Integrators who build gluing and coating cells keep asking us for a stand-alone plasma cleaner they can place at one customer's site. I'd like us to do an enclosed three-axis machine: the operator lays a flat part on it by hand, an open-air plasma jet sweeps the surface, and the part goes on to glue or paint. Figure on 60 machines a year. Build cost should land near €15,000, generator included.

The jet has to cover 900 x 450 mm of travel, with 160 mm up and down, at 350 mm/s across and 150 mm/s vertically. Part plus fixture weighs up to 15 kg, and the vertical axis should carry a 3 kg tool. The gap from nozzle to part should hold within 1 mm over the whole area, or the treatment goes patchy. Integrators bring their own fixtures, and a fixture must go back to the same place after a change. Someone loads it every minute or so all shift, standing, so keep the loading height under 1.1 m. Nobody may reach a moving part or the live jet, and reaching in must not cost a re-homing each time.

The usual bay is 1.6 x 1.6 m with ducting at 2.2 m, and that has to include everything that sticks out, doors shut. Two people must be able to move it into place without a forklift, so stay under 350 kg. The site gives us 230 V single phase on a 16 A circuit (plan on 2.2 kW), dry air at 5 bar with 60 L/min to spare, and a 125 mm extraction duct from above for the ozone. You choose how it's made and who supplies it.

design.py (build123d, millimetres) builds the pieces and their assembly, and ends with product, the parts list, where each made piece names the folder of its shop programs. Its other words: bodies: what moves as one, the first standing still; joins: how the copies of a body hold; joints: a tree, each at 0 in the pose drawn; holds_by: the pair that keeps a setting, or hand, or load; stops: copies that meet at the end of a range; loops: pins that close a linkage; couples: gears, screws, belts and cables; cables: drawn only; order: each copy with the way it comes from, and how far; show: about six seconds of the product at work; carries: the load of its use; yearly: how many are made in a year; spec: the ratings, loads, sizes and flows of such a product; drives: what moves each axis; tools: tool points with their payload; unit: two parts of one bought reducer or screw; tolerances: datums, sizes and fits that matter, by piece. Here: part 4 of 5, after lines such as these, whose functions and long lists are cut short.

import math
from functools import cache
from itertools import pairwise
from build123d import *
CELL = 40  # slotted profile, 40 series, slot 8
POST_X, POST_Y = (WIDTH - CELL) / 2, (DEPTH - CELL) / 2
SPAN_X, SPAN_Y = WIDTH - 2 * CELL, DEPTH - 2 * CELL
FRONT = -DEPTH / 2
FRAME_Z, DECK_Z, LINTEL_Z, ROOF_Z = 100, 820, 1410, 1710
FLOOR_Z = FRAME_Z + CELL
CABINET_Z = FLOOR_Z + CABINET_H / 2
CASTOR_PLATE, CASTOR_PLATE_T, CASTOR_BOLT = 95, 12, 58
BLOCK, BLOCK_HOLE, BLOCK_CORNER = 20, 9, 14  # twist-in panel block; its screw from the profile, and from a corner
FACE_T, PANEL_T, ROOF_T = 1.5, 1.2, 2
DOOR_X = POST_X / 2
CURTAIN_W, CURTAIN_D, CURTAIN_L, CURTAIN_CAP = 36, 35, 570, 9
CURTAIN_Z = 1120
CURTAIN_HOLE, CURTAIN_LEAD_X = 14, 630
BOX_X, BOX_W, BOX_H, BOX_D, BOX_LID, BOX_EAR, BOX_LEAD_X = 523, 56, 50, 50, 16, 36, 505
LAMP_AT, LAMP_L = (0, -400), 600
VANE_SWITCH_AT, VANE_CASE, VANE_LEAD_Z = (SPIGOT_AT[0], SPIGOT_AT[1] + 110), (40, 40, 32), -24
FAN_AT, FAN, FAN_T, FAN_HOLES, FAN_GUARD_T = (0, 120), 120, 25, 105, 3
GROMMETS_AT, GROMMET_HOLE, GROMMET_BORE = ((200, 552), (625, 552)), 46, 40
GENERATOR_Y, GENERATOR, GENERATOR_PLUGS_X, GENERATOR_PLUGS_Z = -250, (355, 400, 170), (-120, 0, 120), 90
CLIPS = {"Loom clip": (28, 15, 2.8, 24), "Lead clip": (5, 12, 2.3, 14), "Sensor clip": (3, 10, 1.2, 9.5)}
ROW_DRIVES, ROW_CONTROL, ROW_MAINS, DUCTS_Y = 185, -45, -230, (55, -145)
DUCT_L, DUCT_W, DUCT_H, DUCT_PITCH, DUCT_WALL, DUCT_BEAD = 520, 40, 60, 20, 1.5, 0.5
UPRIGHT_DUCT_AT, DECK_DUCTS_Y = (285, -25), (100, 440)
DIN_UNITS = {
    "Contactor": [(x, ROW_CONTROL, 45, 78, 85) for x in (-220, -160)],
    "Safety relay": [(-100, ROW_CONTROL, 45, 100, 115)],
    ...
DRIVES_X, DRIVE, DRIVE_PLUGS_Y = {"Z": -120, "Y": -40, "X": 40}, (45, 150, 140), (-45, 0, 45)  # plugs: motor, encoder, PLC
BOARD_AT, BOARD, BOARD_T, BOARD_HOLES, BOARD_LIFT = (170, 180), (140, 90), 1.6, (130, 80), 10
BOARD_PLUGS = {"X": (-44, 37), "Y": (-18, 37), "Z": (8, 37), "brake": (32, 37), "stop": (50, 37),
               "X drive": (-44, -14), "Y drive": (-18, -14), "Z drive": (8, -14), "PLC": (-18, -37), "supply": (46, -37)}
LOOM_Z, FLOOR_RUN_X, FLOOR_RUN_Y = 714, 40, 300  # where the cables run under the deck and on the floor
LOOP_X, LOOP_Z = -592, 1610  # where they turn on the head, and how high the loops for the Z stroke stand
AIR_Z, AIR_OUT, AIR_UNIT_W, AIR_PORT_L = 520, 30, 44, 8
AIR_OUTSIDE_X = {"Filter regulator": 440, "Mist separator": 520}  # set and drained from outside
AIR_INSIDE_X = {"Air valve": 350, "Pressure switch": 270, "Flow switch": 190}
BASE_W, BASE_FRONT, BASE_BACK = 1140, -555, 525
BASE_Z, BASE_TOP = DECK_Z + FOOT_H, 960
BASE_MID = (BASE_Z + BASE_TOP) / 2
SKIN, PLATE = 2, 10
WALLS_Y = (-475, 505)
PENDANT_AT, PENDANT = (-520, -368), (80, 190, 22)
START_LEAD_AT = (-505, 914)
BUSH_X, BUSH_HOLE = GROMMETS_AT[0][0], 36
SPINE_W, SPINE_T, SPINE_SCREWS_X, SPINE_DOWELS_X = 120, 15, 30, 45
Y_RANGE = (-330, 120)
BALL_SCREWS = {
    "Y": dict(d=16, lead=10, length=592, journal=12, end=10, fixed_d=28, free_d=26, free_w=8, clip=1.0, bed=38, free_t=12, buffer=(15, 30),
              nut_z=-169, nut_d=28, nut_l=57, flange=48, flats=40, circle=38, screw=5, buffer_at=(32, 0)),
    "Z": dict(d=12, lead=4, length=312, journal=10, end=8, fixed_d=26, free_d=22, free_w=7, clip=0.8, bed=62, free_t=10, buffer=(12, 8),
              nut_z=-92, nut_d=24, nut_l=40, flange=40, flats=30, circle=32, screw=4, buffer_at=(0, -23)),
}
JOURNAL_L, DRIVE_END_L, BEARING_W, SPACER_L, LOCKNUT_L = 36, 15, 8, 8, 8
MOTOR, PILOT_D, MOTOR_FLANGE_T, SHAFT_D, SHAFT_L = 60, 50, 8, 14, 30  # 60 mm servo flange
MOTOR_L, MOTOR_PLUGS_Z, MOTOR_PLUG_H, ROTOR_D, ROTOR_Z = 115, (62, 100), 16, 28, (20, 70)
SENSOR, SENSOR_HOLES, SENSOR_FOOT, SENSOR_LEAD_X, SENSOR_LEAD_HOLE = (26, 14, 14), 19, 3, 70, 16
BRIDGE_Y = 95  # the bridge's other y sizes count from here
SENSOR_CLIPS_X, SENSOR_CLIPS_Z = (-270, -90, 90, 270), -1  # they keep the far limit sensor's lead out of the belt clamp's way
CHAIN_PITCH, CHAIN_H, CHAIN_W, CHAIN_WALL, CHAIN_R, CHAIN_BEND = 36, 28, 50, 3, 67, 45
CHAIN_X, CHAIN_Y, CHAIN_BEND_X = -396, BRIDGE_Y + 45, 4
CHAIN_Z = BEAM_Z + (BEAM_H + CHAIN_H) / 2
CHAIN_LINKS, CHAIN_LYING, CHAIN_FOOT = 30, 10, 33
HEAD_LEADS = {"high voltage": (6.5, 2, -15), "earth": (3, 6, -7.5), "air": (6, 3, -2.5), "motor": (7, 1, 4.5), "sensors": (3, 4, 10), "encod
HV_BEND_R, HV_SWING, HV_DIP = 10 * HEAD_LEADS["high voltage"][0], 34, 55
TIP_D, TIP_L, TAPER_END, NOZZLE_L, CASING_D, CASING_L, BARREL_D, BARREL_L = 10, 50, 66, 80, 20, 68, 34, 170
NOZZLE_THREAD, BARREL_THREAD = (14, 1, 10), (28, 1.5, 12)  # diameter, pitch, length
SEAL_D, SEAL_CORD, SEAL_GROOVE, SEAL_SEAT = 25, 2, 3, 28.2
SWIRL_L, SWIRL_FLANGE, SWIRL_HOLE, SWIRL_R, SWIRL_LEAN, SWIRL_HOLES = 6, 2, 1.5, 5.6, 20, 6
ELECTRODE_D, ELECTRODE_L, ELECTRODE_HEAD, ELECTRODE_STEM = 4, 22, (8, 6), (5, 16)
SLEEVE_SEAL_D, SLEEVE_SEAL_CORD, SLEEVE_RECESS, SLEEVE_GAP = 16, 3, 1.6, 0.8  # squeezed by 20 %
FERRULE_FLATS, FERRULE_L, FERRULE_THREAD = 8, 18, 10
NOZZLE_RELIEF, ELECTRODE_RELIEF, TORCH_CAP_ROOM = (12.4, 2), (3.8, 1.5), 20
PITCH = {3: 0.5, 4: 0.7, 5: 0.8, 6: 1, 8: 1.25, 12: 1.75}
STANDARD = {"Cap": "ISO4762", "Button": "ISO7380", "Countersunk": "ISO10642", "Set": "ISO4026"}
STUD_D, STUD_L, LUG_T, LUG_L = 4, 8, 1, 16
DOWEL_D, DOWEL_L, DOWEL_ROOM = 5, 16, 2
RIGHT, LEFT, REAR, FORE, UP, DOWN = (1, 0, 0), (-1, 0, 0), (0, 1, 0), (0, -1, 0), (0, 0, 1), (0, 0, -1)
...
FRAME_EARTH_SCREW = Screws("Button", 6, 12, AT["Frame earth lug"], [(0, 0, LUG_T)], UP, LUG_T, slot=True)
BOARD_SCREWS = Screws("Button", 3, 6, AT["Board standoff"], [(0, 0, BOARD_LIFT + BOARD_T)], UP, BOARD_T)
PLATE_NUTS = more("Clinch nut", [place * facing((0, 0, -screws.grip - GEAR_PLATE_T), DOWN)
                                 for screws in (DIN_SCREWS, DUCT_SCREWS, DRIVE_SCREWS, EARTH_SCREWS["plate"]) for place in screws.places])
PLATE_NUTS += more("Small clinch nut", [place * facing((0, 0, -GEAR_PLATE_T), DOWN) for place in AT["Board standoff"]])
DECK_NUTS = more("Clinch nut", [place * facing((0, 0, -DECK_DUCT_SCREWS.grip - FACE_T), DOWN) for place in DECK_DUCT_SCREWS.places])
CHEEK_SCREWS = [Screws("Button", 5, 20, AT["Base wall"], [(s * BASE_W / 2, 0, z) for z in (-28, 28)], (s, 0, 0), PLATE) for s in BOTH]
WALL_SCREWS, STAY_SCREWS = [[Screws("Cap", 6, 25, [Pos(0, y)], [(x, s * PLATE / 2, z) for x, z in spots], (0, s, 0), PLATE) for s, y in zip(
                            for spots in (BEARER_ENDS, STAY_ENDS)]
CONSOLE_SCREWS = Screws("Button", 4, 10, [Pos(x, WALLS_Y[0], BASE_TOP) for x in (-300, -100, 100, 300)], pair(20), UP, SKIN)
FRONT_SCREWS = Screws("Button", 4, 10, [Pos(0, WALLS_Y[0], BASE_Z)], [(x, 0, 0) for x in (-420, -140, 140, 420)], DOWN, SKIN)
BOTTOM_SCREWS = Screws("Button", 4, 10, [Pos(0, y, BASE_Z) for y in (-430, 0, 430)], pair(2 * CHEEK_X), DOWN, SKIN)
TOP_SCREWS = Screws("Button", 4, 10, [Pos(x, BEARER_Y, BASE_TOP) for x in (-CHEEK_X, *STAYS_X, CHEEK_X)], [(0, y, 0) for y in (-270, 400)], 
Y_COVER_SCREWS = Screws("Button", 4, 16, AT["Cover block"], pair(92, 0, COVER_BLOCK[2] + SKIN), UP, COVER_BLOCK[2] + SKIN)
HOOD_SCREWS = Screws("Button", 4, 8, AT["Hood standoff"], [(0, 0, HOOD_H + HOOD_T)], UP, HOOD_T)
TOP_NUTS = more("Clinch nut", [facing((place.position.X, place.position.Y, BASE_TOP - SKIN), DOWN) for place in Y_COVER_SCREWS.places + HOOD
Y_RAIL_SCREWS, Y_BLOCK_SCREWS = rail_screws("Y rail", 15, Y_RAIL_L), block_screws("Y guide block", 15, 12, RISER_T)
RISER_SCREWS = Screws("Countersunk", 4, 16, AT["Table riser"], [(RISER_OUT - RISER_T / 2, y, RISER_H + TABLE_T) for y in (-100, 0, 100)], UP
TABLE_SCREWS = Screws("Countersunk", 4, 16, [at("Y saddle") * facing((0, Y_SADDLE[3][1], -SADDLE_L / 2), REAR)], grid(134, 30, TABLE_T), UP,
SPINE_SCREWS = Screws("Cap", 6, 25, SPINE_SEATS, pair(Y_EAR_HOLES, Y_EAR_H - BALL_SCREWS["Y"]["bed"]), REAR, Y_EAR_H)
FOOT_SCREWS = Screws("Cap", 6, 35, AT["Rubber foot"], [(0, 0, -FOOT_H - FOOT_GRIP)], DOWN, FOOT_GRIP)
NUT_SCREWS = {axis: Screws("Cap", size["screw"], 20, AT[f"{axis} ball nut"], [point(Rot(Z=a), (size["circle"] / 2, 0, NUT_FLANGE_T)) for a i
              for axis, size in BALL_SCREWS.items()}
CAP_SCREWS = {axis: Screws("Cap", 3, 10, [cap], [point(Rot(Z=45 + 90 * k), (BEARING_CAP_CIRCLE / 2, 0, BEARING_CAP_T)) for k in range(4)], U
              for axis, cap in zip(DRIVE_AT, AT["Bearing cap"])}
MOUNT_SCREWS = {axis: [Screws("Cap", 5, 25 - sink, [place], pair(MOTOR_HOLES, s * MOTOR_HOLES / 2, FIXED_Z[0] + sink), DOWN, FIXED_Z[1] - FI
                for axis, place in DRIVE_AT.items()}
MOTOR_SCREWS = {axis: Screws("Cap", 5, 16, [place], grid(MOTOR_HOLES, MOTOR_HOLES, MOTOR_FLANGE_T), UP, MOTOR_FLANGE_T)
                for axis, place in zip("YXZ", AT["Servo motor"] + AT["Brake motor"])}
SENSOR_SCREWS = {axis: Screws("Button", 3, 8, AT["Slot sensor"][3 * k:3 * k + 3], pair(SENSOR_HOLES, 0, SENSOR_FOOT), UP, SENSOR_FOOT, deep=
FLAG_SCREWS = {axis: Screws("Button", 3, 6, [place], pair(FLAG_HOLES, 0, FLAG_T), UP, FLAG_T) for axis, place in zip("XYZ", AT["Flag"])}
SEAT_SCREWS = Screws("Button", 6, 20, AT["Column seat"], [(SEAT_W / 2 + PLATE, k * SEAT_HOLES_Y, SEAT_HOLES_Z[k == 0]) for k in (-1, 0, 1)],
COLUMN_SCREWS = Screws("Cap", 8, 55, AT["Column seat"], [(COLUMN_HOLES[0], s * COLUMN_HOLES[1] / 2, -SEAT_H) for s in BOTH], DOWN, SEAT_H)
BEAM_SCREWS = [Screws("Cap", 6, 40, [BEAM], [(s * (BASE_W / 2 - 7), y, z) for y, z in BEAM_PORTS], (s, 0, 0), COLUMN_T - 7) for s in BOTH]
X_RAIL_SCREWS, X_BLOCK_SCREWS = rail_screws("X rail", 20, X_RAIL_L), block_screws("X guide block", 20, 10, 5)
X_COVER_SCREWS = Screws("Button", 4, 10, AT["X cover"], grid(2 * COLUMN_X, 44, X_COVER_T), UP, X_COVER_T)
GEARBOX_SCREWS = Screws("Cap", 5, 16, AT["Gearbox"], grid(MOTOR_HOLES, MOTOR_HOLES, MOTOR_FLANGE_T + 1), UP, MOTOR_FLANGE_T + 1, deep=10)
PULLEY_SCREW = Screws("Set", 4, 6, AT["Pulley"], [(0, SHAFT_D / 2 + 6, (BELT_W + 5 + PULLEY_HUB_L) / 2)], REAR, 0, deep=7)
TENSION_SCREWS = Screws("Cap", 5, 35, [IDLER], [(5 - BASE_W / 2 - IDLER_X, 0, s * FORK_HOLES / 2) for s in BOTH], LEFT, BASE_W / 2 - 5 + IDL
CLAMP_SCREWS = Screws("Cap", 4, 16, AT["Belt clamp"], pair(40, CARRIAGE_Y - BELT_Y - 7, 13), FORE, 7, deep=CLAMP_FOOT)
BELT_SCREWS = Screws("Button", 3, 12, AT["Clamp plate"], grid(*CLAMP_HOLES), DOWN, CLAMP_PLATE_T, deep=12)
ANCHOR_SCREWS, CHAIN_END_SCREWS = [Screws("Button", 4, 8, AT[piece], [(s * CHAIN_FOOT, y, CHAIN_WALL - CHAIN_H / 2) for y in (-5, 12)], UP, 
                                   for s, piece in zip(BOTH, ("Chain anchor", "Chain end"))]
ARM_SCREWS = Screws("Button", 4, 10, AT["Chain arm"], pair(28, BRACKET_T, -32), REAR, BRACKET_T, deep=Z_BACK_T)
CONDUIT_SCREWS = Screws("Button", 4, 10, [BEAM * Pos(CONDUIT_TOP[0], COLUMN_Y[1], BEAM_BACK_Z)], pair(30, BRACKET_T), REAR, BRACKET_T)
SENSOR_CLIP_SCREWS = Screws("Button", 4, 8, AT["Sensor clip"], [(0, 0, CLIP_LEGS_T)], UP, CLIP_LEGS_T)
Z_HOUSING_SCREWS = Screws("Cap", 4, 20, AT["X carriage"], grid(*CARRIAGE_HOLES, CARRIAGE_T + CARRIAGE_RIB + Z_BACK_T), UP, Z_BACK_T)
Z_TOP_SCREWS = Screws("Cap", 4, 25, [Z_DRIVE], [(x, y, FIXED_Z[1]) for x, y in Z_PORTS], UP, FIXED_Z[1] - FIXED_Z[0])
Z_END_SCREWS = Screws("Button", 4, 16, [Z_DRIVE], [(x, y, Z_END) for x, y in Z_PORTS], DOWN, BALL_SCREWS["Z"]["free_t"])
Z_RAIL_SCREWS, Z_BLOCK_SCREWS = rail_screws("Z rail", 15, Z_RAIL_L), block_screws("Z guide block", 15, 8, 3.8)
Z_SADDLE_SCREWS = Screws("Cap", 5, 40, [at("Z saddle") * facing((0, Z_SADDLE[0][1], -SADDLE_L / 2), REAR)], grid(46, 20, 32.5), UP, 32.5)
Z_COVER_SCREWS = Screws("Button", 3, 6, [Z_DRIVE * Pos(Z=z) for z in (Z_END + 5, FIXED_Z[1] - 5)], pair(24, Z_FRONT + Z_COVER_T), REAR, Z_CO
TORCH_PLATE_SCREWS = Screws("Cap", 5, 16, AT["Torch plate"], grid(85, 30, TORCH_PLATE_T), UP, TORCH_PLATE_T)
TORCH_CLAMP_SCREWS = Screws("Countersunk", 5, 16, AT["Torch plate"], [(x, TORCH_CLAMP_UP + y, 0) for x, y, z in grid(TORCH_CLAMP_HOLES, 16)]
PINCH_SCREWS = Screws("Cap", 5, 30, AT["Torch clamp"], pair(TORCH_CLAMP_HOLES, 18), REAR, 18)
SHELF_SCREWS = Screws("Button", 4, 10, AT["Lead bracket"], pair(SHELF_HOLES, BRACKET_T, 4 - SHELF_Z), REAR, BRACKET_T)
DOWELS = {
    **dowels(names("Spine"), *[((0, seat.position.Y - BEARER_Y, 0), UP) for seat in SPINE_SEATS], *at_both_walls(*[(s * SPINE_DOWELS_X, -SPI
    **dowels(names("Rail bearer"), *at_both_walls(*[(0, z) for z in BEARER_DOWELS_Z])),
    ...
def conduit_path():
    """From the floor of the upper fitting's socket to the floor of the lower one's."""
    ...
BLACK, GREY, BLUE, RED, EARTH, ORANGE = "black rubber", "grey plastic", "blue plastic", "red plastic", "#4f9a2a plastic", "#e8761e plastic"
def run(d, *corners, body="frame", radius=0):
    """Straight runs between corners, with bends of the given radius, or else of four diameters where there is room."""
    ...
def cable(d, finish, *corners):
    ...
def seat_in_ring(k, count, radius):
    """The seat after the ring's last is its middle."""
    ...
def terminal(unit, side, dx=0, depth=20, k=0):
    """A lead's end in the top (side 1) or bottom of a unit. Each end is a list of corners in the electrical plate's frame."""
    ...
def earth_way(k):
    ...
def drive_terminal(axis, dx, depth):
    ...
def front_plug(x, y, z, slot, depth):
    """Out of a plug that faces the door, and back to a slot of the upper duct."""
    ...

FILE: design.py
def drive_plug(axis, k):
    return front_plug(DRIVES_X[axis], ROW_DRIVES + DRIVE_PLUGS_Y[k], DRIVE[2] + 14, DRIVES_X[axis] + DUCT_PITCH * (1 - k), 12 + 10 * k)


def board_plug(name):
    x, y = (a + b for a, b in zip(BOARD_AT, BOARD_PLUGS[name]))
    return front_plug(x, y, BOARD_LIFT + BOARD_T, DUCT_PITCH * round(x / DUCT_PITCH), 24 + BOARD_PLUGS[name][1] // 4)


def from_lug(lug):
    """Out of a ring terminal's barrel, then away from the face that it lies on."""
    return [point(lug, spot) for spot in ((0, LUG_L, 3), (0, 50, 3), (0, 50, 50))]


def motor_plug(place, k):
    return point(place, (0, MOTOR / 2 + MOTOR_PLUG_H, MOTOR_PLUGS_Z[k]))


def generator_plug(k):
    return point(at("Generator"), (GENERATOR_PLUGS_X[k], GENERATOR[1] / 2 + 30, GENERATOR_PLUGS_Z))


def air_port(unit, side):
    return point(at(unit), (0, 0, AIR_OUT)) + (side * (AIR_UNIT_W / 2 + AIR_PORT_L), 0, 0)


def in_clip(name, k):
    bore, width, wall, reach = CLIPS[name]
    return point(AT[name][k], (reach, 0, bore / 2 + wall))


def lane(d):
    """How far from a duct's middle a cable lies."""
    # In the ducts, cables of one size and depth are drawn on one line
    return DUCT_W / 2 - 2 - 4 * d


def into_duct(d, end):
    x, y, depth = end[-1]
    duct = min(DUCTS_Y, key=lambda middle: abs(middle - y))
    return [point(GEAR, spot) for spot in (*end, (x, duct + math.copysign(1, y - duct) * lane(d), depth))]


def along_duct(d, end, x):
    way = into_duct(d, end)
    return [*way, Vector(x, way[-1].Y, way[-1].Z)]

def by_deck(d, end, x, y):
    """From an end through the plate's ducts and those under the deck, and out of a slot to x, y behind them."""
    way, z, rear = along_duct(d, end, TRUNK_X - lane(d)), LOOM_Z - end[-1][2] / 2, DECK_DUCTS_Y[1] + lane(d)
    slot = TRUNK_X + DUCT_PITCH * round((x - TRUNK_X) / DUCT_PITCH)
    return [*way, (way[-1].X, way[-1].Y, z), (way[-1].X, rear, z), (slot + (slot - x) / 3, rear, z), (x, y, z)]


def by_floor(d, end, x, y):
    """From an end out of the upright duct's side, and along the floor to x, y."""
    way, z = along_duct(d, end, FLOOR_RUN_X + end[-1][2]), FLOOR_Z + PANEL_T + d / 2
    return [*way, (way[-1].X, way[-1].Y, z), (way[-1].X, y, z), (x, y, z)]


def conduit_spot(k, u):
    path, (a, b) = conduit_path(), seat_in_ring(k, 6, 7)
    way = -path.tangent_at(u)
    across = (Vector(RIGHT) - way * way.X).normalized()
    return path.position_at(u) + across * a + way.cross(across) * b, way


def up_conduit(d, k, *corners, radius=0):
    """From corners in the cabinet to the top of the conduit, at seat k of its seven."""
    return run(d, *corners, conduit_spot(k, 1)[0], radius=radius) + [["frame", *map(list, conduit_spot(k, 1 - step / 24))] for step in range(1, 24)]


def under_conduit(lead):
    return tuple(conduit_spot(HEAD_LEADS[lead][1], 1)[0])[:2]


def to_head(lead, finish, start, x, on_head, on_torch=(), radius=0, swing=-HV_SWING / 2):
    """Through the conduit and the chain, and on to x, where the lead turns. A corner on the head that has no x lies there."""
    d, k, across = HEAD_LEADS[lead]
    top, y = conduit_spot(k, 0)[0], CHAIN_Y + across
    through = up_conduit(d, k, *start, radius=radius) + run(d, top, (top.X, top.Y, CHAIN_Z), (top.X - swing, y, CHAIN_Z), (CHAIN_X, y, CHAIN_Z), radius=radius)
    through += [[body, list(point(link, (CHAIN_PITCH / 2, across, 0))), list(heading(link, RIGHT))] for body, link in zip(LINK_BODIES, AT["Chain link"])]
    through += run(d, (PINS[-1][0] - CHAIN_FOOT, y, PINS[-1][2]), (x, y, PINS[-1][2]), *[(x, *corner)[-3:] for corner in on_head], body="head", radius=radius)
    return {"d": d, "finish": finish, "through": through + (run(d, *on_torch, body="torch") if on_torch else [])}


def torch_leads():
    """Each stands in a gland of the lead bracket, and arches over to the torch. In the cabinet the high voltage keeps out of the ducts."""
    # The three loops roll freely through the Z stroke; their legs are drawn fast to head and torch
    def arching(lead, finish, gland, start, *down, dip=0, **bends):
        x, y, z = AT["Gland"][gland].position
        return to_head(lead, finish, start, x, [(y, PINS[-1][2] - dip), (y, LOOP_Z)], [(down[0].X, down[0].Y, LOOP_Z), *down], **bends)

    plug, (x, y), floor = generator_plug(0), under_conduit("high voltage"), FLOOR_Z + 8
    source, hose, air = point(at("Air reducer"), (0, 0, 3)), under_conduit("air"), point(at("Air fitting"), (0, 0, 3))
    return [arching("high voltage", RED, 1, [plug, (plug.X, 20, plug.Z), (plug.X, 100, floor), (plug.X, 200, floor), (x, 200, floor), (x, y, floor)], point(at("Lead ferrule"), (0, 0, FERRULE_L)),
                    radius=HV_BEND_R, swing=HV_SWING, dip=HV_DIP),
            arching("earth", EARTH, 2, by_deck(3, earth_way(8), *under_conduit("earth")), from_lug(SCREWED_LUGS["torch"])[0]),
            arching("air", BLUE, 3, [source, (0, source.Y, AIR_Z), (*hose, AIR_Z)], air - (48, 0, 0), air)]


def head_cables():
    (x, y, home), low, behind = point(AT["Slot sensor"][7], (SENSOR[0] / 2, -1, 1.7)), PINS[-1][2] - 30, BRIDGE_Y - 15
    hole = point(AT["Slot sensor"][6], (SENSOR_LEAD_X + 4, 0, 0)).Z
    cables = [to_head("sensors", GREY, by_deck(3, board_plug("Z"), *under_conduit("sensors")), LOOP_X,
                      [(CHAIN_Y + HEAD_LEADS["sensors"][2], low), (behind, low), (x, behind, low), (x, behind, hole), (x, y, hole), (x, y, home)])]
    for k, (lead, finish) in enumerate((("motor", BLACK), ("encoder", GREY))):
        plug, (d, seat, across) = motor_plug(at("Brake motor"), k), HEAD_LEADS[lead]
        cables.append(to_head(lead, finish, by_deck(d, drive_plug("Z", k), *under_conduit(lead)), LOOP_X - across, [(CHAIN_Y + across, plug.Z), (plug.Y, plug.Z), plug]))
    (top, foot), (home, y, z) = [conduit_spot(0, u)[0] for u in (0, 1)], point(AT["Slot sensor"][1], (SENSOR[0] / 2, -1, 1.7))
    hole = point(at("Slot sensor"), (SENSOR_LEAD_X + 4, 0, 0)).X
    return cables + [{"d": 3, "finish": GREY, "through": up_conduit(3, 0, *by_deck(3, board_plug("X"), foot.X, foot.Y))
                      + run(3, top, (top.X, top.Y, top.Z + 45), (hole, top.Y, top.Z + 45), (hole, top.Y, z), (hole, y, z), (home, y, z))}]


def sensor_links():
    """Each axis' lead goes on from its home sensor to both limit sensors; along the beam it lies in clips."""
    clips = {1: [in_clip("Sensor clip", k) for k in range(len(SENSOR_CLIPS_X))]}
    return [{"d": 3, "finish": GREY, "through": run(3, point(AT["Slot sensor"][k], (SENSOR[0] / 2, 5, 1.7)), *clips.get(k, []),
                                                    point(AT["Slot sensor"][k + 1], (-SENSOR[0] / 2, 5, 1.7)), body="head" if k > 5 else "frame")} for k in (0, 1, 3, 4, 6, 7)]


def table_earth():
    """A loop of extra-flexible lead that rolls on the base's bottom, beside the spine."""
    # Its two legs are drawn fast to frame and table
    (fixed, moving), x, floor = [from_lug(SCREWED_LUGS[where])[0] for where in ("spine", "table")], -SPINE_W / 2 - 15, BASE_Z + SKIN + 2
    bend = moving.Y + Y_RANGE[0] / 2 - 60
    return [{"d": 3, "finish": EARTH, "through": run(3, fixed, fixed - (0, 15, 0), (x, fixed.Y - 50, floor), (x, bend, floor), (x, bend, floor + 25))
             + run(3, (x, bend, moving.Z - 25), (x, bend, moving.Z), (x, moving.Y - 30, moving.Z), moving - (0, 12, 0), moving, body="table")}]


def base_cables():
    """From the electrical plate up through the deck, and through the rear bush into the robot's base."""
    def entering(d, finish, k, end, y, *corners):
        a, b = seat_in_ring(k, 12, 11.5)
        x, z, up = BUSH_X + a, BASE_MID + b, GROMMETS_AT[0][1] + b
        return cable(d, finish, *by_deck(d, end, x, up), (x, up, z), (x, y, z), *corners)

    sensor, lug, nose = point(AT["Slot sensor"][4], (0, SENSOR[1] / 2, 4)), from_lug(SCREWED_LUGS["base"])[0], WALLS_Y[0] - 28
    cables = [entering(3, GREY, 7, board_plug("Y"), sensor.Y, sensor + (40, 0, 0), sensor), entering(3, EARTH, 8, earth_way(9), lug.Y, lug + (40, 0, 0), lug)]
    for k, (d, finish, seat) in enumerate(((7, BLACK, 6), (6, GREY, 4))):
        plug, x = motor_plug(at("Servo motor"), k) + (11, 0, -MOTOR_PLUG_H / 2), MOTOR / 2 + 14  # angled plugs
        cables.append(entering(d, finish, seat, drive_plug("Y", k), plug.Y, (x, plug.Y, BASE_MID), (x, plug.Y, plug.Z), plug))
    inputs = [terminal("PLC", -1, -60), terminal("PLC", -1, -40), terminal("Safety relay", -1, -20), terminal("PLC", -1, -20)]
    for k, (button, end) in enumerate(zip(AT["Button nut"], inputs)):
        cables.append(entering(3, GREY, k, end, nose, point(button, (0, 0, -44 - 3 * k)), point(button, (0, 0, -30))))
    for k, dx, back in ((11, 0, point(at("Rocker"), (0, 0, -20))), (9, 20, point(at("Pendant socket"), (0, 0, -30)))):
        cables.append(entering(3, GREY, k, terminal("PLC", -1, dx), nose, (back.X, nose, back.Z), back))
    (y, z), out, low = START_LEAD_AT, BASE_W / 2 + 55, DECK_Z + 12
    return cables + [entering(4, BLACK, 10, terminal("PLC", -1, 40), nose + 8, (BASE_W / 2 - 55, nose + 8, z), (BASE_W / 2 - 25, y, z), (out, y, z), (out, y - 20, low + 30),
                              (out - 30, y - 35, low), (BOX_LEAD_X, y - 40, low), (BOX_LEAD_X, y - 40, DECK_Z - CELL), (BOX_LEAD_X, FRONT, DECK_Z - CELL))]


def corner_cables():
    """Up the rear right post and forward along the roof rail, in the loom clips: to the X motor, the beam, the roof and the header."""
    post, rail = in_clip("Loom clip", -1), in_clip("Loom clip", 0)

    def rising(d, finish, k, end, *corners, roof=True):
        a, b = seat_in_ring(k, 7, 9.5) if k < 7 else seat_in_ring(k - 7, 4, 3.4)
        (x, y), first = GROMMETS_AT[1], Vector(corners[0])
        z = rail.Z + b if roof else first.Z
        across = [(first.X, first.Y, z)] if abs(first.Z - z) > 6 * d else []
        return cable(d, finish, *by_deck(d, end, x + a, y + b), (x + a, y + b, DECK_Z), (post.X + a, post.Y + b, DECK_Z + 90), (post.X + a, post.Y + b, z),
                     (post.X + a, first.Y, z), *across, *corners)

    def behind(piece, depth, out):
        return point(at(piece), (0, 0, -depth - out)), point(at(piece), (0, 0, -depth))

    tower, clip, lamp = behind("Tower foot", 13, 50), in_clip("Lead clip", -1), point(at("Chamber lamp"), (LAMP_L / 2, 0, -22))
    near, far, vane = in_clip("Lead clip", 0), in_clip("Lead clip", 1), point(at("Vane switch"), (VANE_CASE[0] / 2, 0, VANE_LEAD_Z))
    return [rising(7, GREY, 0, terminal("PLC", 1, 20), *behind("Touchscreen", 36, 120)),
            rising(5, BLACK, 1, terminal("Safety relay", -1, -20, 30), *behind("Stop contacts", 47, 60)),
            rising(5, BLACK, 2, terminal("Safety relay", -1, -20, 40), *behind("Key contacts", 47, 80)),
            rising(5, BLACK, 3, terminal("PLC", 1, 60), (clip.X + 130, clip.Y + 40, clip.Z), clip + (60, 0, 0), (tower[0].X + 60, clip.Y, clip.Z), (tower[0].X + 40, tower[0].Y, tower[0].Z), *tower),
            rising(5, BLACK, 6, terminal("Terminal row", 1, 40), lamp + (100, 0, 0), lamp),
            rising(5, BLACK, 10, terminal("Terminal row", 1, -40), (far.X + 130, far.Y - 80, far.Z), far + (60, 0, 0), near - (40, 0, 0), vane + (50, 0, 0), vane),
            rising(3, EARTH, 7, earth_way(10), *from_lug(PANEL_LUGS[6])[::-1]),
            rising(3, EARTH, 8, earth_way(11), *from_lug(PANEL_LUGS[7])[1::-1]),
            rising(3, EARTH, 9, earth_way(12), *from_lug(SCREWED_LUGS["beam"])[::-1], roof=False),
            *[rising(d, finish, 4 + k, drive_plug("X", k), motor_plug(AT["Servo motor"][1], k), roof=False) for k, (d, finish) in enumerate(((7, BLACK), (6, GREY)))]]


def front_cables():
    """The light curtain's leads, and the pendant's loop."""
    cables, y, z = [], FRONT - 29, DECK_Z - 1.5 * CELL
    for s, (gx, gy) in zip(BOTH, GROMMETS_AT):
        x = s * CURTAIN_LEAD_X
        cables.append(cable(4.5, BLACK, (s * POST_X, y, CURTAIN_Z - CURTAIN_L / 2 - CURTAIN_CAP), (s * POST_X, y, z - 30), (x, y, z), (x, FRONT + 200, z), (gx, gy - 200, z),
                            (gx, gy, z), *by_deck(4.5, terminal("Curtain relay", 1, DUCT_PITCH * s, 34), gx, gy)[::-1]))
    x, y, z = point(at("Pendant shell"), (-15, -PENDANT[1] / 2, PENDANT[2] / 2))
    plug, low = point(at("Pendant plug"), (0, 0, 30)), DECK_Z + 4
    return cables + [cable(6, ORANGE, (x, y, z), (x + 5, -545, z), (x + 12, -580, 915), (x + 38, -578, 850), (-430, -590, low), (-380, -545, low + 6), (-305, -520, low),
                           (-295, -575, low), (-410, -615, low), (-452, -618, low + 18), (plug.X, -614, plug.Z), plug)]


def door_cables():
    """Each door's earth lead; a bight on the floor lets the door open."""
    cables, z = [], FLOOR_Z + 4
    for k, (s, door) in enumerate(DOORS.items()):
        bight = [(s * DOOR_X, -545, z + 30)] + [(s * x, y, z) for x, y in ((DOOR_X, -545), (170, -545), (170, -518), (480, -518))]
        cables.append({"d": 3, "finish": EARTH, "through": run(3, *from_lug(PANEL_LUGS[k])[:2], body=door) + run(3, *bight, *by_floor(3, earth_way(k), s * 480, -490)[::-1])})
    return cables

def plate_wiring():
    def jumper(finish, a, b, d=3):  # its cores, out and back, are drawn as one
        out, back = into_duct(d, a), into_duct(d, b)
        if abs(out[-1].Z - back[-1].Z) > DUCT_W:
            out, back = [along_duct(d, end, TRUNK_X) for end in (a, b)]
        elif a[-1][0] == b[-1][0]:
            out, back = out[:-1], back[:-1]
        return cable(d, finish, *out, *back[::-1])

    lug = from_lug(SCREWED_LUGS["plate"])[:2]
    cables = [jumper(BLACK, terminal("Breaker", 1), terminal("Mains filter", 1, -20)),
              jumper(BLACK, terminal("Mains filter", 1), terminal("Contactor", -1)),
              jumper(BLACK, terminal("Mains filter", 1, 20, 30), terminal("Control breaker", 1, 0, 30)),
              jumper(BLACK, terminal("Control breaker", 1), terminal("Power supply", -1)),
              jumper(BLACK, terminal("Contactor", 1), terminal("Contactor", 1, k=1)),
              jumper(BLUE, terminal("Power supply", -1, 20, 12), terminal("Terminal row", 1, 20, 12)),
              *[jumper(BLUE, terminal("Terminal row", 1, 0, 12 + 6 * k), terminal(unit, -1, dx, 12 + 6 * k))
                for k, (unit, dx) in enumerate((("Safety relay", 20), ("Curtain relay", 20), ("PLC", -80)))],
              jumper(BLUE, terminal("Terminal row", 1, 20, 30), board_plug("supply")),
              *[jumper(BLUE, terminal("Safety relay", -1, 0, 12 + 6 * k), terminal("Contactor", -1, 20, 12 + 6 * k, k)) for k in range(2)],
              jumper(BLUE, terminal("Safety relay", -1, 0, 36), terminal("Curtain relay", -1, -20, 36)),
              *[jumper(BLUE, terminal(relay, 1, 0, 46), terminal("PLC", 1, dx, 46)) for relay, dx in (("Safety relay", -80), ("Curtain relay", -60))],
              jumper(BLUE, terminal("Curtain relay", 1, 20, 30), board_plug("stop")),
              jumper(BLUE, terminal("Curtain relay", -1, 0, 28), terminal("Terminal row", 1, -60, 28)),  # the generator's enable loop
              jumper(GREY, terminal("PLC", 1, 40, 14), board_plug("PLC"), 5),
              jumper(BLACK, board_plug("brake"), drive_plug("Z", 0)),
              jumper(EARTH, earth_way(14), terminal("Mains filter", 1, -20, 32)),
              jumper(EARTH, earth_way(15), terminal("Power supply", -1, -20, 32)),
              cable(3, EARTH, *lug, lug[1] - (0, 22, 0), lug[1] + (0, -22, 25))]
    for k, axis in enumerate(DRIVES_X):
        cables += [jumper(BLACK, terminal("Contactor", -1, 0, 12 + 6 * k, 1), drive_terminal(axis, -20, 12)),
                   jumper(BLACK, terminal("Control breaker", 1, 0, 36 + 6 * k), drive_terminal(axis, -20, 22)),
                   jumper(EARTH, earth_way(16 + k), drive_terminal(axis, -20, 32)),
                   jumper(BLUE, terminal("Curtain relay", 1, 0, 14 + 6 * k), drive_terminal(axis, 0, 14 + 6 * k)),  # torque off
                   jumper(GREY, board_plug(f"{axis} drive"), drive_terminal(axis, 0, 36)),
                   jumper(GREY, terminal("PLC", 1, 20 * k - 40, 32), drive_plug(axis, 2), 5)]
    return cables


def cabinet_cables():
    def from_above(d, finish, end, *corners):
        return cable(d, finish, *by_deck(d, end, *tuple(corners[0])[:2]), *corners)

    def from_below(d, finish, end, y, *corners):
        x, _, z = corners[0]
        return cable(d, finish, *by_floor(d, end, x, y), (x, y, z), *corners)

    (x, y, z), drop, fan = at("Mains gland").position, DECK_DUCTS_Y[1] + 70, CABINET_Z + FAN_AT[1] - 40
    switch, (outlet, inlet) = point(at("Isolator contacts"), (0, 0, -47)), [point(at("Air inlet"), (0, 0, depth)) for depth in (-10, 22)]
    clean, valve = air_port("Mist separator", 1), air_port("Air valve", 1)
    coils = [point(at(name), (0, 40, AIR_OUT + 14)) for name in AIR_INSIDE_X]
    return [cable(10, BLACK, (x, y + 60, z), (x, drop, z), (x, drop, switch.Z - 10), switch - (0, 0, 10)),
            from_above(8, BLACK, terminal("Breaker", 1, 0, 34), (x, drop, switch.Z + 10), switch + (0, 0, 10)),
            from_above(3, EARTH, earth_way(7), (x - 40, drop, switch.Z - 80), (x, drop, switch.Z - 80)),  # the mains cord's third core
            from_above(3, EARTH, earth_way(6), *from_lug(PANEL_LUGS[5])[1::-1]),
            *[from_above(4, BLACK, terminal("PLC", -1, 60, 12 + 8 * k), (coil.X, drop, coil.Z), coil) for k, coil in enumerate(coils)],
            *[from_above(3, BLACK, terminal("Terminal row", 1, 60, 24 + 6 * s), (s * SPAN_X / 2, drop, fan), (s * POST_X, FLOOR_RUN_Y, fan), (s * POST_X, FAN / 2, fan)) for s in BOTH],
            from_below(8, BLACK, terminal("Contactor", -1, 0, 36, 1), 60, generator_plug(2)),
            from_below(5, GREY, terminal("PLC", -1, 80), 40, generator_plug(1) + (5, 0, 0)),
            from_below(3, BLUE, terminal("Terminal row", 1, -20, 28), 25, generator_plug(1) - (5, 0, 0)),  # its enable loop
            from_below(3, EARTH, earth_way(13), 50, *from_lug(SCREWED_LUGS["generator"])[::-1]),
            *[from_below(3, EARTH, earth_way(k), FLOOR_RUN_Y + 4 * k, *from_lug(lug)[::-1]) for k, lug in enumerate([*PANEL_LUGS[2:5], at("Frame earth lug")], 2)],
            cable(8, BLUE, air_port("Filter regulator", 1), air_port("Mist separator", -1)),
            cable(8, BLUE, clean, (inlet.X, clean.Y, AIR_Z), inlet + (0, 60, 70), inlet + (0, 60, 0), inlet),
            cable(8, BLUE, outlet, outlet - (0, 80, 0), outlet + (30, -80, 70), (outlet.X + 30, valve.Y, AIR_Z), valve),
            *[cable(8, BLUE, air_port(a, -1), air_port(b, 1)) for a, b in pairwise(AIR_INSIDE_X)]]


# ---------------------------------------------------------------- order of assembly


def listed(what):
    """Copies' names from the names of pieces, copies and groups, and from screw patterns."""
    if isinstance(what, Screws):
        return what.names + what.nuts
    if isinstance(what, str):
        return names(what) if what in AT else [what]
    return [copy for item in what for copy in listed(item)]


def on_side(s, *what):
    return [copy for copy in listed(what) if s == 0 or s * place_of(copy).position.X > 0]


def lay(what, way, travel=1800):
    """One step, from a way in the machine's frame."""
    return [{"put": listed(what), "from": [round(v, 6) for v in way], "travel": travel}]


def put(what, way=UP, travel=60):
    """Steps for copies that each come from a way in their own frame."""
    ways = {}
    for copy in listed(what):
        ways.setdefault(tuple(round(v, 6) for v in heading(place_of(copy), way)), []).append(copy)
    return [step for way, copies in ways.items() for step in lay(copies, way, travel)]


def each(*pieces, way=UP, travel=60):
    return [step for piece in pieces for step in put(piece, way, travel)]


def twist(copies, way):
    """Hammer heads drop into a slot and turn a quarter."""
    return [{**put(copy, way, 25)[0], "turn": {"at": list(place_of(copy).position), "axis": list(heading(place_of(copy), way)), "angle": 90}} for copy in copies]


def nuts(*patterns, side=0):
    return twist(on_side(side, [screws.nuts for screws in patterns]), UP)


def drive(*patterns, side=0):
    return [step for screws in patterns for step in put(on_side(side, screws.names), UP, screws.length + 2)]


def along(copy, *path):
    return [{"put": [copy], "path": [list(move) for move in path]}]


def reach_in(screws, lift, across):
    """Screws that come from the side to a place so far above their seats."""
    return [step for copy in listed(screws) for step in along(copy, heading(place_of(copy), UP) * lift, across)]


def from_the_sides(screws, lift):
    return [step for s in BOTH for step in reach_in(on_side(s, screws), lift, (s * 600, 0, 0))]


def group(name, first, *steps):
    return [{"group": name, "steps": [{"put": listed(first)}, *[step for some in steps for step in some]]}]


def in_place(copy, how):
    return [{"put": [copy], "in_place": how}]


def pinned(*pieces):
    """Each copy gets its dowels first."""
    return [step for copy in listed(pieces) for step in group(copy.lower(), copy, put(DOWELS[copy], UP, 20))]


def earth_point(sheet):
    """A panel's stud, lug and nut."""
    number = [f"{name}-{k}" for name, k, spot in STUDS].index(sheet) + 1
    return [f"Earth {part}-{number}" for part in ("stud", "lug", "nut")]


def earthed(name, sheet, *steps):
    return group(name, sheet, each(*earth_point(sheet)), *steps)


def blocks_of(panel_name):
    return [copy for copy, place in zip(names("Panel block"), AT["Panel block"]) if any(place is other for other in BLOCKS[panel_name])]


def clad(panel_name, *fitted, side=0):
    sheets = list(fitted) or put(on_side(side, panel_name), UP, 100)
    return twist(on_side(side, blocks_of(panel_name)), REAR) + sheets + drive(PANEL_SCREWS[panel_name], side=side)


def started(name):
    """Each length gets its end screws first; their heads then slide into the slots of its neighbours."""
    steps = []
    for copy in names(name):
        screws = [screw for pattern in END_SCREWS[name] for screw in pattern.names if member_at(point(place_of(screw), (0, 0, -15)))[0] == copy]
        steps += group(copy.lower(), copy, put(screws, UP, 25))
    return steps


def slid(name, way, *numbers):
    return [step for k in numbers for step in lay(f"@{name.lower()}-{k}", way)]


def frame_order():
    return [*[step for name in END_SCREWS for step in started(name)],
            *[step for k in (1, 2) for step in group(f"side {k}", f"@side deck rail-{k}", slid("Wall post", FORE, k), slid("Side roof rail", FORE, k))],
            {"put": ["@floor rail-1"]}, *slid("Side rail", RIGHT, 3, 4, 5, 6), *slid("Floor rail", RIGHT, 2), *slid("Door post", RIGHT, 1), *slid("Deck rail", RIGHT, 1),
            *slid("Deck bearer", RIGHT, 1, 2), *slid("Deck rail", RIGHT, 2), *slid("Wall post", RIGHT, 3), *slid("Rear roof rail", RIGHT, 1),
            *lay(["Front post", "Rear post"], UP), *slid("Side rail", UP, 1, 2), *lay("@side 1", UP), *lay("@side 2", UP), *slid("Header rail", UP, 1, 2), *put("Post cap"),
            *[step for bush in names("Lead bush") for step in along(bush, (0, 60, 0), (0, 0, 200), (0, -400, 0))],
            *nuts(CASTOR_SCREWS), *put("Castor plate", DOWN), *drive(POST_SCREWS, CASTOR_SCREWS),
            *[step for k in range(4) for step in lay([f"Castor {part}-{k + 1}" for part in ("swivel", "body", "wheel", "dial", "pad")], DOWN, 60)]]


def cabinet_order():
    return [*group("electrics", "Electrical plate", put(PLATE_NUTS), each("DIN rail", names("Wire duct")[:2], "Upright duct", "Servo drive", "Board standoff", LUGS["plate"], travel=200),
                   drive(DIN_SCREWS, DUCT_SCREWS, DRIVE_SCREWS, EARTH_SCREWS["plate"]), put("Interface board", UP, 200), drive(BOARD_SCREWS),
                   each(*sorted(names(*DIN_UNITS), key=lambda copy: -place_of(copy).position.X), way=LEFT, travel=750)),
            *earthed("deck", "Deck sheet-1", put(DECK_NUTS), put("Cord grip"), drive(GRIP_SCREWS), put(names("Wire duct")[2:]), drive(DECK_DUCT_SCREWS)),
            *group("generator", "Generator", put(LUGS["generator"]), drive(EARTH_SCREWS["generator"])),
            *nuts(FLOOR_SCREWS, GENERATOR_SCREWS, GEAR_SCREWS, STAY_FOOT_SCREWS), *lay("Floor sheet", LEFT), *drive(FLOOR_SCREWS),
            *nuts(CATCH_SCREWS), *put("Door catch"), *drive(CATCH_SCREWS),
            *along("@electrics", (0, 0, 5), (-900, 0, 0)), *drive(GEAR_SCREWS),
            *[step for stay in names("Plate stay") for step in along(stay, (0, 0, 5), (0, 1000, 0))], *drive(STAY_FOOT_SCREWS, STAY_TOP_SCREWS),
            *twist(blocks_of("Deck sheet"), REAR), *along("@deck", (0, 0, -30), (1500, 0, 0)), *from_the_sides(PANEL_SCREWS["Deck sheet"], 30), *put("Grommet"),
            *put("Conduit fitting-2"), *put("Conduit nut-2", DOWN, 30), *nuts(FRAME_EARTH_SCREW), *put("Frame earth lug"), *drive(FRAME_EARTH_SCREW),
            *along("@generator", (0, 0, 30), (700, 0, 0)), *drive(GENERATOR_SCREWS)]


def closing_order():
    """Once the robot is screwed down and wired, the ducts get their lids and the cabinet its panels."""
    lids = names("Duct lid")
    return [*put(lids[:2], UP, 600), *along(lids[2], (0, -200, 0), (-300, 0, 0), (0, -400, 0)), *[step for lid in lids[3:] for step in along(lid, (0, 0, -30), (0, 1000, 0))],
            *earthed("back", "Cabinet back-1", each("Isolator knob", "Mains gland", "Air inlet"), each(*AIR_OUTSIDE_X, *AIR_INSIDE_X, "Air reducer"),
                     each("Isolator ring", "Isolator contacts", "Mains gland nut", "Air inlet nut", way=DOWN), drive(AIR_SCREWS)),
            *clad("Cabinet back", *lay("@back", REAR, 200)),
            *[step for k, s in enumerate(BOTH, 1) for step in earthed(f"fan side {k}", f"Cabinet side-{k}", lay([f"Fan frame-{k}", f"Fan rotor-{k}"], (-s, 0, 0), 60),
                                                                      put(f"Fan guard-{k}"), drive(FAN_SCREWS, FAN_GUARD_SCREWS, side=s))],
            *clad("Cabinet side", *lay("@fan side 1", LEFT, 100), *lay("@fan side 2", RIGHT, 100))]


def ball_screw_order(axis, number, motor, *on_saddle):
    def rings(kind, k=1):
        return [f"{axis} {kind} inner ring-{k}", f"{axis} {kind} outer ring-{k}"]

    fixed, free = names("Long buffer" if axis == "Y" else "Buffer")[:2]
    return [*group(f"{axis} fixed end", f"{axis} bearing block", put(fixed)), *group(f"{axis} free end", f"{axis} end block", put(free)),
            *group(f"{axis} drive", [f"{axis} ball screw", f"{axis} ball nut"], put(f"{axis} saddle", DOWN, 600), *on_saddle,
                   lay(f"@{axis} fixed end", heading(DRIVE_AT[axis], UP), 100), put(rings("thrust")), put(rings("thrust", 2)), put(f"Bearing cap-{number}"), drive(CAP_SCREWS[axis]),
                   each(f"{axis} spacer", f"{axis} locknut", f"Motor mount-{number}"),
                   *[reach_in(screws, 26, heading(DRIVE_AT[axis], REAR) * 150 * s) for screws, s in zip(MOUNT_SCREWS[axis], BOTH)],
                   put(f"{axis} coupling"), put(motor), drive(MOTOR_SCREWS[axis]),
                   put(rings("end"), DOWN), put(f"{axis} circlip", DOWN), lay(f"@{axis} free end", heading(DRIVE_AT[axis], DOWN), 60))]


def torch_order():
    return [*group("electrode", "Swirl ring", put("Electrode", DOWN), put("Lead ferrule")), *group("casing", "Arc casing", put("O-ring-1"), put("Nozzle", DOWN)),
            *group("torch cap", "Torch cap", put("O-ring-2", DOWN), each("Torch gland", "Air fitting")),
            *group("torch", "@casing", put("Ceramic tube"), lay("@electrode", UP, 60), each("Insulating sleeve", "Sleeve O-ring", "Torch barrel", travel=200), lay("@torch cap", UP, 60))]


def z_module_order():
    """The screw is set parallel to the rail as its two blocks are tightened; its nut is screwed on last, where the rail has put the saddle."""
    return [*ball_screw_order("Z", 2, ["Brake motor", "Brake motor shaft"]), *group("Z slide", "Z slide", put("Flag-3"), drive(FLAG_SCREWS["Z"])),
            *group("Z module", "Z housing", put("Sensor bush-2"), put("Z rail", UP, 100), drive(Z_RAIL_SCREWS), put("Z guide block", RIGHT, 200),
                   lay(names("Slot sensor")[6:], UP, 300), drive(SENSOR_SCREWS["Z"]),
                   lay("@Z slide", FORE, 100), drive(Z_BLOCK_SCREWS), lay("@Z drive", FORE, 150), drive(Z_SADDLE_SCREWS, Z_TOP_SCREWS, Z_END_SCREWS),
                   reach_in(NUT_SCREWS["Z"], 26, (0, -150, 0)),
                   put("Chain arm", REAR), drive(ARM_SCREWS), put("Lead bracket", REAR), drive(SHELF_SCREWS), put(names("Gland")[1:], UP, 40)),
            *group("torch holder", "Torch plate", put("Torch clamp", REAR), drive(TORCH_CLAMP_SCREWS))]

def bridge_order():
    return [*group("idler", "Idler fork", put(["Idler pulley", "Idler sleeve"], RIGHT), put("Idler shaft", DOWN)), *pinned("Left column", "Right column", "X carriage"),
            *group("X drive", ["Gearbox", "Gearbox output", "Gearbox input"], put("Pulley", DOWN), drive(PULLEY_SCREW)),
            *group("belt clamp", "Belt clamp", put("Flag-1"), drive(FLAG_SCREWS["X"])),
            *group("bridge", "Beam", put(DOWELS["Beam-1"]), put("Sensor bush-1"), put("X rail"), drive(X_RAIL_SCREWS), put("X guide block", LEFT, 250), put(names("Slot sensor")[:3]), drive(SENSOR_SCREWS["X"]),
                   put("Sensor clip"), drive(SENSOR_CLIP_SCREWS),
                   lay("@X drive", REAR, 150), each(*GEARBOX_SCREWS.names, travel=18), put(["Servo motor-2", "Servo shaft-2"]), drive(MOTOR_SCREWS["X"]),
                   slid("Left column", LEFT, 1), slid("Right column", RIGHT, 1), drive(*BEAM_SCREWS), put(names("Buffer")[2:], UP, 20),
                   lay("@idler", FORE, 100), in_place("Belt-1", "threaded"), lay("@belt clamp", FORE, 100), put("Clamp plate", FORE), drive(BELT_SCREWS, TENSION_SCREWS),
                   slid("X carriage", FORE, 1), drive(X_BLOCK_SCREWS, CLAMP_SCREWS), put("X cover"), drive(X_COVER_SCREWS), put(LUGS["beam"]), drive(EARTH_SCREWS["beam"]),
                   put("Conduit bracket", REAR, 200), drive(CONDUIT_SCREWS), put("Conduit fitting-1"), put("Conduit nut-1", DOWN), put("Chain anchor"), drive(ANCHOR_SCREWS))]


def robot_order():
    """The Y nut has 0.25 of play all round in its saddle: it is screwed on after the table, where the rails have put the saddle."""
    return [*ball_screw_order("Y", 1, ["Servo motor-1", "Servo shaft-1"], each("Flag-2", LUGS["table"]), drive(FLAG_SCREWS["Y"], EARTH_SCREWS["table"])),
            *bridge_order(), *z_module_order(), *torch_order(),
            *group("console", "Console", each("Console button", "Console stop", "Console start"), put(names("Button nut")[:4], DOWN)),
            *group("base front", "Base front", put(["Rocker housing", "Rocker"]), put("Pendant socket"), put("Button nut-5", DOWN, 120)),
            *group("base top", "Base top", put(TOP_NUTS)),
            *pinned("Rail bearer", "Spine", "Column seat"),
            *group("left cheek", "Left cheek", slid("Column seat", RIGHT, 1), drive(SEAT_SCREWS, side=-1)),
            *group("right cheek", "Right cheek", slid("Column seat", LEFT, 2), drive(SEAT_SCREWS, side=1), put("Gland-1")),
            *group("robot", "Base wall-1", put(DOWELS["Base wall-1"]), slid("Rail bearer", REAR, 1, 2), slid("Spine", REAR, 1), drive(WALL_SCREWS[0]),
                   put("Base wall-2", REAR), drive(WALL_SCREWS[1]), put("Cable bush"), lay("@left cheek", LEFT, 100), lay("@right cheek", RIGHT, 100), drive(*CHEEK_SCREWS),
                   put("Y rail"), drive(Y_RAIL_SCREWS), *[along(copy, (0, 450 - place_of(copy).position.Y, 0), (0, 0, 100)) for copy in names("Y guide block")],
                   put("Table riser"), drive(Y_BLOCK_SCREWS),
                   put(names("Slot sensor")[3:6], UP, 120), drive(SENSOR_SCREWS["Y"]),
                   each(LUGS["base"], LUGS["spine"], travel=120), drive(EARTH_SCREWS["base"], EARTH_SCREWS["spine"]),
                   lay("@Y drive", UP, 150), drive(SPINE_SCREWS), put("Top stay"), drive(*STAY_SCREWS),
                   lay("@base front", FORE, 150), drive(FRONT_SCREWS), lay("@console", UP, 120), drive(CONSOLE_SCREWS),
                   lay("@base top", UP, 60), lay(["Rail cover", "Base wing"], UP, 60), drive(TOP_SCREWS),
                   each("Cover block", "Y cover", "Hood standoff", "Motor hood"), drive(Y_COVER_SCREWS, HOOD_SCREWS), put("Table"), drive(RISER_SCREWS, TABLE_SCREWS),
                   *[along(copy, (0, 25, 0), (s * 75 - place_of(copy).position.X, 0, 0), (0, 0, -150)) for s in BOTH for copy in on_side(s, NUT_SCREWS["Y"])],
                   lay("@bridge", UP, 100), drive(COLUMN_SCREWS), put("Base bottom", DOWN), drive(BOTTOM_SCREWS), put("Rubber foot", DOWN),
                   lay("@Z module", FORE, 800), put(Z_HOUSING_SCREWS, UP, 130),
                   put("Z cover"), drive(Z_COVER_SCREWS),
                   lay("@torch holder", FORE, 600), drive(TORCH_PLATE_SCREWS), lay("@torch", FORE, 600), put("Torch clamp cap", REAR), drive(PINCH_SCREWS),
                   put(LUGS["torch"], UP, 200), drive(EARTH_SCREWS["torch"]), put("Chain end"), drive(CHAIN_END_SCREWS),
                   *[in_place(link, "opened") for link in names("Chain link")]),  # each link's cheeks spring over the pins of the last
            *lay("@robot", UP, 1000), *from_the_sides(FOOT_SCREWS, 120),
            *in_place("Conduit-1", "threaded"),  # it is bent by hand and pushed into both fittings
            *put(["Pendant shell", "Pendant face"]), *put("Pendant plug")]


def doors_order():
    steps = []
    for s in BOTH:
        stiles, rails = on_side(s, "Door stile"), on_side(s, "Door rail")
        steps += earthed(f"{DOORS[s]} sheet", *on_side(s, "Door sheet"), put(on_side(s, "Lock body")), each(*on_side(s, "Lock ring", "Lock cam"), way=DOWN), drive(LOCK_SCREWS, side=s))
        steps += group(DOORS[s], stiles[0], *[lay(f"@{rail.lower()}", UP, 700) for rail in rails], lay(stiles[1], UP, 700),
                       clad("Door sheet", *lay(f"@{DOORS[s]} sheet", FORE, 100), side=s),
                       nuts(HANDLE_SCREWS, STRIKE_SCREWS, DOOR_LEAF_SCREWS, side=s), put(on_side(s, "Handle", "Door strike")), drive(HANDLE_SCREWS, STRIKE_SCREWS, side=s),
                       *[put([leaf, leaf.replace("Door", "Frame")]) for leaf in on_side(s, "Door leaf")], drive(DOOR_LEAF_SCREWS, side=s))
    return [*steps, *nuts(FRAME_LEAF_SCREWS), *[step for door in DOORS.values() for step in lay(f"@{door}", FORE, 150)], *drive(FRAME_LEAF_SCREWS)]


def chamber_order():
    steps = [*earthed("header", "Header face-1", put(["Touchscreen", "Screen glass"]), put("Screen clamp", RIGHT, 20), put(["Stop body", "Stop head"]), put(["Key switch", "Key barrel"]),
                    each("Stop ring", "Key ring", "Stop contacts", "Key contacts", way=DOWN)),
             *earthed("roof", "Roof-1", put(["Tower foot", "Tower collar", "Tower lens", "Tower cap"]), put("Exhaust spigot"), each("Tower nut", "Chamber lamp", "Vane switch", way=DOWN),
                      drive(SPIGOT_SCREWS, LAMP_SCREWS, VANE_SCREWS)),
             *nuts(*GUSSET_SCREWS, BRACKET_SCREWS, BOX_SCREWS, CLIP_SCREWS), *lay("Gusset", FORE, 100), *drive(*GUSSET_SCREWS),
             *[step for copy in listed(["Loom clip", "Lead clip", CLIP_SCREWS.names]) for step in along(copy, heading(place_of(copy), UP) * 70, (0, -30, 0), (0, 0, 900))],
             *clad("Rear wall"), *clad("Side wall"), *clad("Header face", *lay("@header", FORE, 150)), *clad("Roof", *lay("@roof", UP, 100))]
    for k, s in enumerate(BOTH, 1):
        steps += group(f"curtain {k}", on_side(s, "Light curtain", "Curtain cap"), put(on_side(s, "Curtain bracket")), drive(CURTAIN_SCREWS, side=s)) + lay(f"@curtain {k}", FORE, 100)
    return [*steps, *put(["Start box", "Start button"]), *drive(BRACKET_SCREWS, BOX_SCREWS)]


# ---------------------------------------------------------------- bodies, joints and motion

DOORS = {-1: "left door", 1: "right door"}
LINK_BODIES = ["frame"] * CHAIN_LYING + [f"link {k + 1}" for k in range(CHAIN_LYING, CHAIN_LINKS)]


def turning(axis, shaft):
    return names(*[f"{axis} {part}" for part in ("ball screw", "thrust inner ring", "spacer", "locknut", "coupling", "end inner ring", "circlip")]) + [shaft]


def spin(body, on, place):
    return {"name": body, "type": "hinge", "on": on, "moves": body, "at": list(place.position), "axis": list(heading(place, UP))}


def link_bends(bend_x):
    slopes = link_slopes(bend_x)
    return {k: slopes[k] - slopes[k - 1] for k in range(CHAIN_LYING, CHAIN_LINKS)}


def chain_joints():
    # The first ten links never leave the beam, and count as frame; the "slack" hinge after them has no stops, unlike the rest
    return [{"name": f"chain {k}", "type": "hinge", "on": LINK_BODIES[k - 1], "moves": LINK_BODIES[k], "at": PINS[k], "axis": FORE,
             **({"range": [-bend - 0.5, CHAIN_BEND - bend + 0.5], "limp": True} if k > CHAIN_LYING else {"slack": True})} for k, bend in link_bends(CHAIN_BEND_X).items()]


def head_at(x):
    """The X axis at x, with the chain rolled along to suit."""
    bend_x = CHAIN_BEND_X + x / 2
    bend_x += (PINS[-1][0] + x - chain_pins(bend_x)[-1][0]) / 2
    drawn = link_bends(CHAIN_BEND_X)
    return {"x": x, **{f"chain {k}": round(bend - drawn[k], 3) for k, bend in link_bends(bend_x).items()}}


def traverse(start, end):
    step = 20 if end > start else -20
    return [{"move": head_at(x + step), "seconds": 0.06, "steady": True} for x in range(start, end, step)]


def held_by_profile(piece, spot, how):
    return [[copy, member_at(point(place_of(copy), spot))[0], how] for copy in names(piece)]


def copies(piece, shape):
    return [place * shape for place in AT[piece]]


# ---------------------------------------------------------------- bill of materials


def made(material, finish, *pieces):
    return {piece: {"folder": piece.lower().replace(" ", "_"), "material": material, "finish": finish} for piece in pieces}


def bought(name, *parts):
    """The parts of a bought unit, each (piece, material, finish, grams, its threads...)."""
    return {piece: {"bought": name, "material": material, "finish": finish, "grams": grams, **({"threads": threads} if threads else {})}
            for piece, material, finish, grams, *threads in parts}


def barrel_threads(d, pitch, length, sheet, nut):
    """A panel device's thread, and its nut's."""
    return thread(True, d, pitch, 0, -length), thread(False, d, pitch, -sheet, -sheet - nut)


def drive_parts(axis):
    size = BALL_SCREWS[axis]
    d, journal, end = size["d"], size["journal"], size["end"]
    return {**bought(f"ball screw and nut {d} x {size['lead']}, thread {size['length']} long, {10.8 if axis == 'Y' else 8.8} kN",
                     (f"{axis} ball screw", "bearing steel", "bright steel", 910 if axis == "Y" else 285, thread(True, journal, 1, 22, JOURNAL_L)),
                     (f"{axis} ball nut", "bearing steel", "grey steel", 241 if axis == "Y" else 137)),
            **bought(f"angular contact ball bearing {7001 if axis == 'Y' else 7000}, {journal} x {size['fixed_d']} x 8, sealed",
                     (f"{axis} thrust inner ring", "bearing steel", "steel", 7), (f"{axis} thrust outer ring", "bearing steel", "steel", 14)),
            **{f"{axis} end {ring} ring": {"bought": "BEARING 6000" if axis == "Y" else "BEARING 608"} for ring in ("inner", "outer")},
            **bought(f"ball screw locknut M{journal} x 1, square, with set screw and brass pad",
                     (f"{axis} locknut", "steel C45", "blackened steel", 14 if axis == "Y" else 10, thread(False, journal, 1, 0, LOCKNUT_L))),
            f"{axis} circlip": {"bought": f"shaft circlip DIN 471 {end} x {size['clip']:g}", "material": "spring steel", "finish": "blackened steel", "grams": 0.4, "flexible": True},
            **bought(f"clamp jaw coupling 32 x 32, bores {end} and 14, 7 N m", (f"{axis} coupling", "aluminium", "aluminium", 55))}


SILVER, WHITE, DARK = "aluminium", "#eeeef2 paint", "black plastic"
MADE = {
    **made("aluminium 6063-T6", SILVER, *MEMBERS, "Beam", "Z housing", "Table riser"),
    **made("aluminium 6061-T6", SILVER, "Castor plate", "Left cheek", "Right cheek", "Base wall", "Rail bearer", "Top stay", "Spine", "Cover block", "Table",
           "Y bearing block", "Z bearing block", "Y end block", "Z end block", "Y saddle", "Z saddle", "Motor mount", "Left column", "Right column", "Column seat",
           "X carriage", "Belt clamp", "Idler fork", "Z slide", "Torch plate", "Torch clamp", "Torch clamp cap", "Torch cap"),
    **made("aluminium 5052-H32", SILVER, "Console", "Base front", "Base top", "Rail cover", "Base wing", "Base bottom", "Y cover", "Motor hood"),
    **made("aluminium 5052-H32", WHITE, "X cover", "Z cover", "Roof"),
    **made("acrylic", "clear", "Side wall", "Rear wall"),
    **made("steel DC01", "#d6d7cd paint", "Header face"),
    **made("steel DC01", "#757478 paint", "Door sheet", "Cabinet side", "Cabinet back"),
    **made("steel DC01", "black paint", "Deck sheet"),
    **made("galvanised steel DX51D", "zinc steel", "Floor sheet", "Electrical plate"),
    **made("stainless steel 304", "stainless steel", "Curtain bracket", "Flag", "Clamp plate", "Bearing cap"),
    **made("mild steel S235", "zinc steel", "Conduit bracket", "Chain arm", "Lead bracket", "Plate stay"),
    **made("stainless steel 303", "stainless steel", "Nozzle", "Arc casing", "Torch barrel", "Idler shaft", "Y spacer", "Z spacer"),
    **made("PTFE", "white plastic", "Insulating sleeve"),
    **made("brass C360", "brass", "Swirl ring"),
    **made("copper", "copper", "Electrode"),
    **made("FR4", "green plastic", "Interface board"),
}
for piece, threads in {
    "Nozzle": [thread(True, *NOZZLE_THREAD[:2], NOZZLE_L + NOZZLE_RELIEF[1], NOZZLE_L + NOZZLE_THREAD[2])],
    "Arc casing": [thread(False, *NOZZLE_THREAD[:2], 0, NOZZLE_THREAD[2] + 2), thread(True, *BARREL_THREAD[:2], CASING_L + SEAL_GROOVE, CASING_L + BARREL_THREAD[2])],
    "Torch barrel": [thread(False, *BARREL_THREAD[:2], end + s * SEAL_GROOVE, end + s * (BARREL_THREAD[2] + 3)) for end, s in ((0, 1), (BARREL_L, -1))],
    "Torch cap": [thread(True, *BARREL_THREAD[:2], -SEAL_GROOVE, -BARREL_THREAD[2])],
    "Swirl ring": [thread(False, 5, PITCH[5], -SWIRL_L, SWIRL_FLANGE)],
    "Electrode": [thread(True, 5, PITCH[5], ELECTRODE_RELIEF[1], ELECTRODE_STEM[1])],
}.items():
    MADE[piece]["threads"] = threads

M22, M22_RING = barrel_threads(22, 1.5, 13, FACE_T, 6)
M19, M19_NUT = barrel_threads(19, 1, 16, SKIN, 3)
BOUGHT = {
    **{piece: {"bought": f"{STANDARD[piece.split()[0]]} {piece.split()[-1]}"} for piece in AT if " screw M" in piece},
    **{piece: entry for d in (5, 6) for piece, entry in
       bought(f"hammer nut for profile 40, slot 8, M{d}, steel, serrated to bite through the anodising", (f"Hammer nut M{d}", "mild steel", "zinc steel", 5, thread(False, d, PITCH[d], 2.2, -5))).items()},
    "Dowel": {"bought": f"ISO2338 {DOWEL_D}x{DOWEL_L}"},
    "Clinch nut": {"bought": "CLINCH M4"},
    "Small clinch nut": {"bought": "CLINCH M3"},
    "Earth stud": {"bought": f"STUD M{STUD_D}x{STUD_L}", "finish": "#757478 paint"},  # its head is coated with its panel
    "O-ring": {"bought": f"ORING {SEAL_D}x{SEAL_CORD}", "material": "rubber FKM"},
    "Sleeve O-ring": {"bought": f"ORING {SLEEVE_SEAL_D}x{SLEEVE_SEAL_CORD}", "material": "rubber FKM"},
    **bought("serrated flange nut M4, class 8, zinc plated", ("Earth nut", "mild steel", "zinc steel", 1.4, thread(False, STUD_D, PITCH[STUD_D], 0, 4.6))),
    **bought("screened cable gland M12 x 1.5 for a tapped hole, nickel-plated brass", ("Torch gland", "brass", "nickel", 20, thread(True, 12, 1.5, 0, -8))),

    **bought("screw-on solder terminal M5, 8 across flats, brass", ("Lead ferrule", "brass", "brass", 7, thread(False, 5, PITCH[5], 0, FERRULE_THREAD))),
    **bought("nylon cable clamp, slit block for a lead of 4.5, M4", ("Cord grip", "PA6", DARK, 4, *GRIP_SCREWS.threads())),
    **bought("dome-head cable gland M12 x 1.5 for a tapped hole, nylon", ("Gland", "PA6", DARK, 4, thread(True, 12, 1.5, 0, -8))),
    **bought("twist-in panel clip block for profile 40, slot 8, M5", ("Panel block", "zinc", "#9aa0b4 paint", 24, thread(False, 5, 0.8, BLOCK / 2, -BLOCK / 2))),
    **bought("end cap for profile 40 x 40", ("Post cap", "PA6", "grey plastic", 6)),
    **bought("die-cast corner bracket for profile 40", ("Gusset", "aluminium", SILVER, 40)),
    **bought("levelling castor 60, stem M12, 250 kg", ("Castor swivel", "mild steel", "zinc steel", 220, thread(True, 12, 1.75, 0, CASTOR_PLATE_T)),
             ("Castor body", "aluminium", "#d9d3c4 paint", 380), ("Castor wheel", "PA6", DARK, 65), ("Castor dial", "PA6", "#7d1420 plastic", 25), ("Castor pad", "mild steel", BLACK, 110)),
    **bought("butt hinge for profile 40, 62 x 50, die-cast zinc", ("Frame leaf", "zinc", "zinc steel", 60), ("Door leaf", "zinc", "zinc steel", 55)),
    **bought("bow handle, holes 90, polyamide", ("Handle", "PA6-GF30", DARK, 35)),
    **bought("magnetic catch for profile 40, 4 kg", ("Door catch", "PA6", DARK, 45)),
    **bought("strike plate for magnetic catch", ("Door strike", "mild steel", "zinc steel", 21)),
    **bought("quarter-turn cam lock 22 mm with key, long cam", ("Lock body", "zinc", "chrome", 75, M22, *LOCK_SCREWS.threads()), ("Lock ring", "mild steel", "zinc steel", 12, M22_RING),
             ("Lock cam", "mild steel", "zinc steel", 37)),
    **bought("rubber grommet, hole 46, bore 40", ("Grommet", "rubber", BLACK, 6)),
    **bought("nylon cable bush, hole 36", ("Cable bush", "PA6", DARK, 3)),
    **bought("nylon cable bush, hole 16", ("Sensor bush", "PA6", DARK, 0.9)),
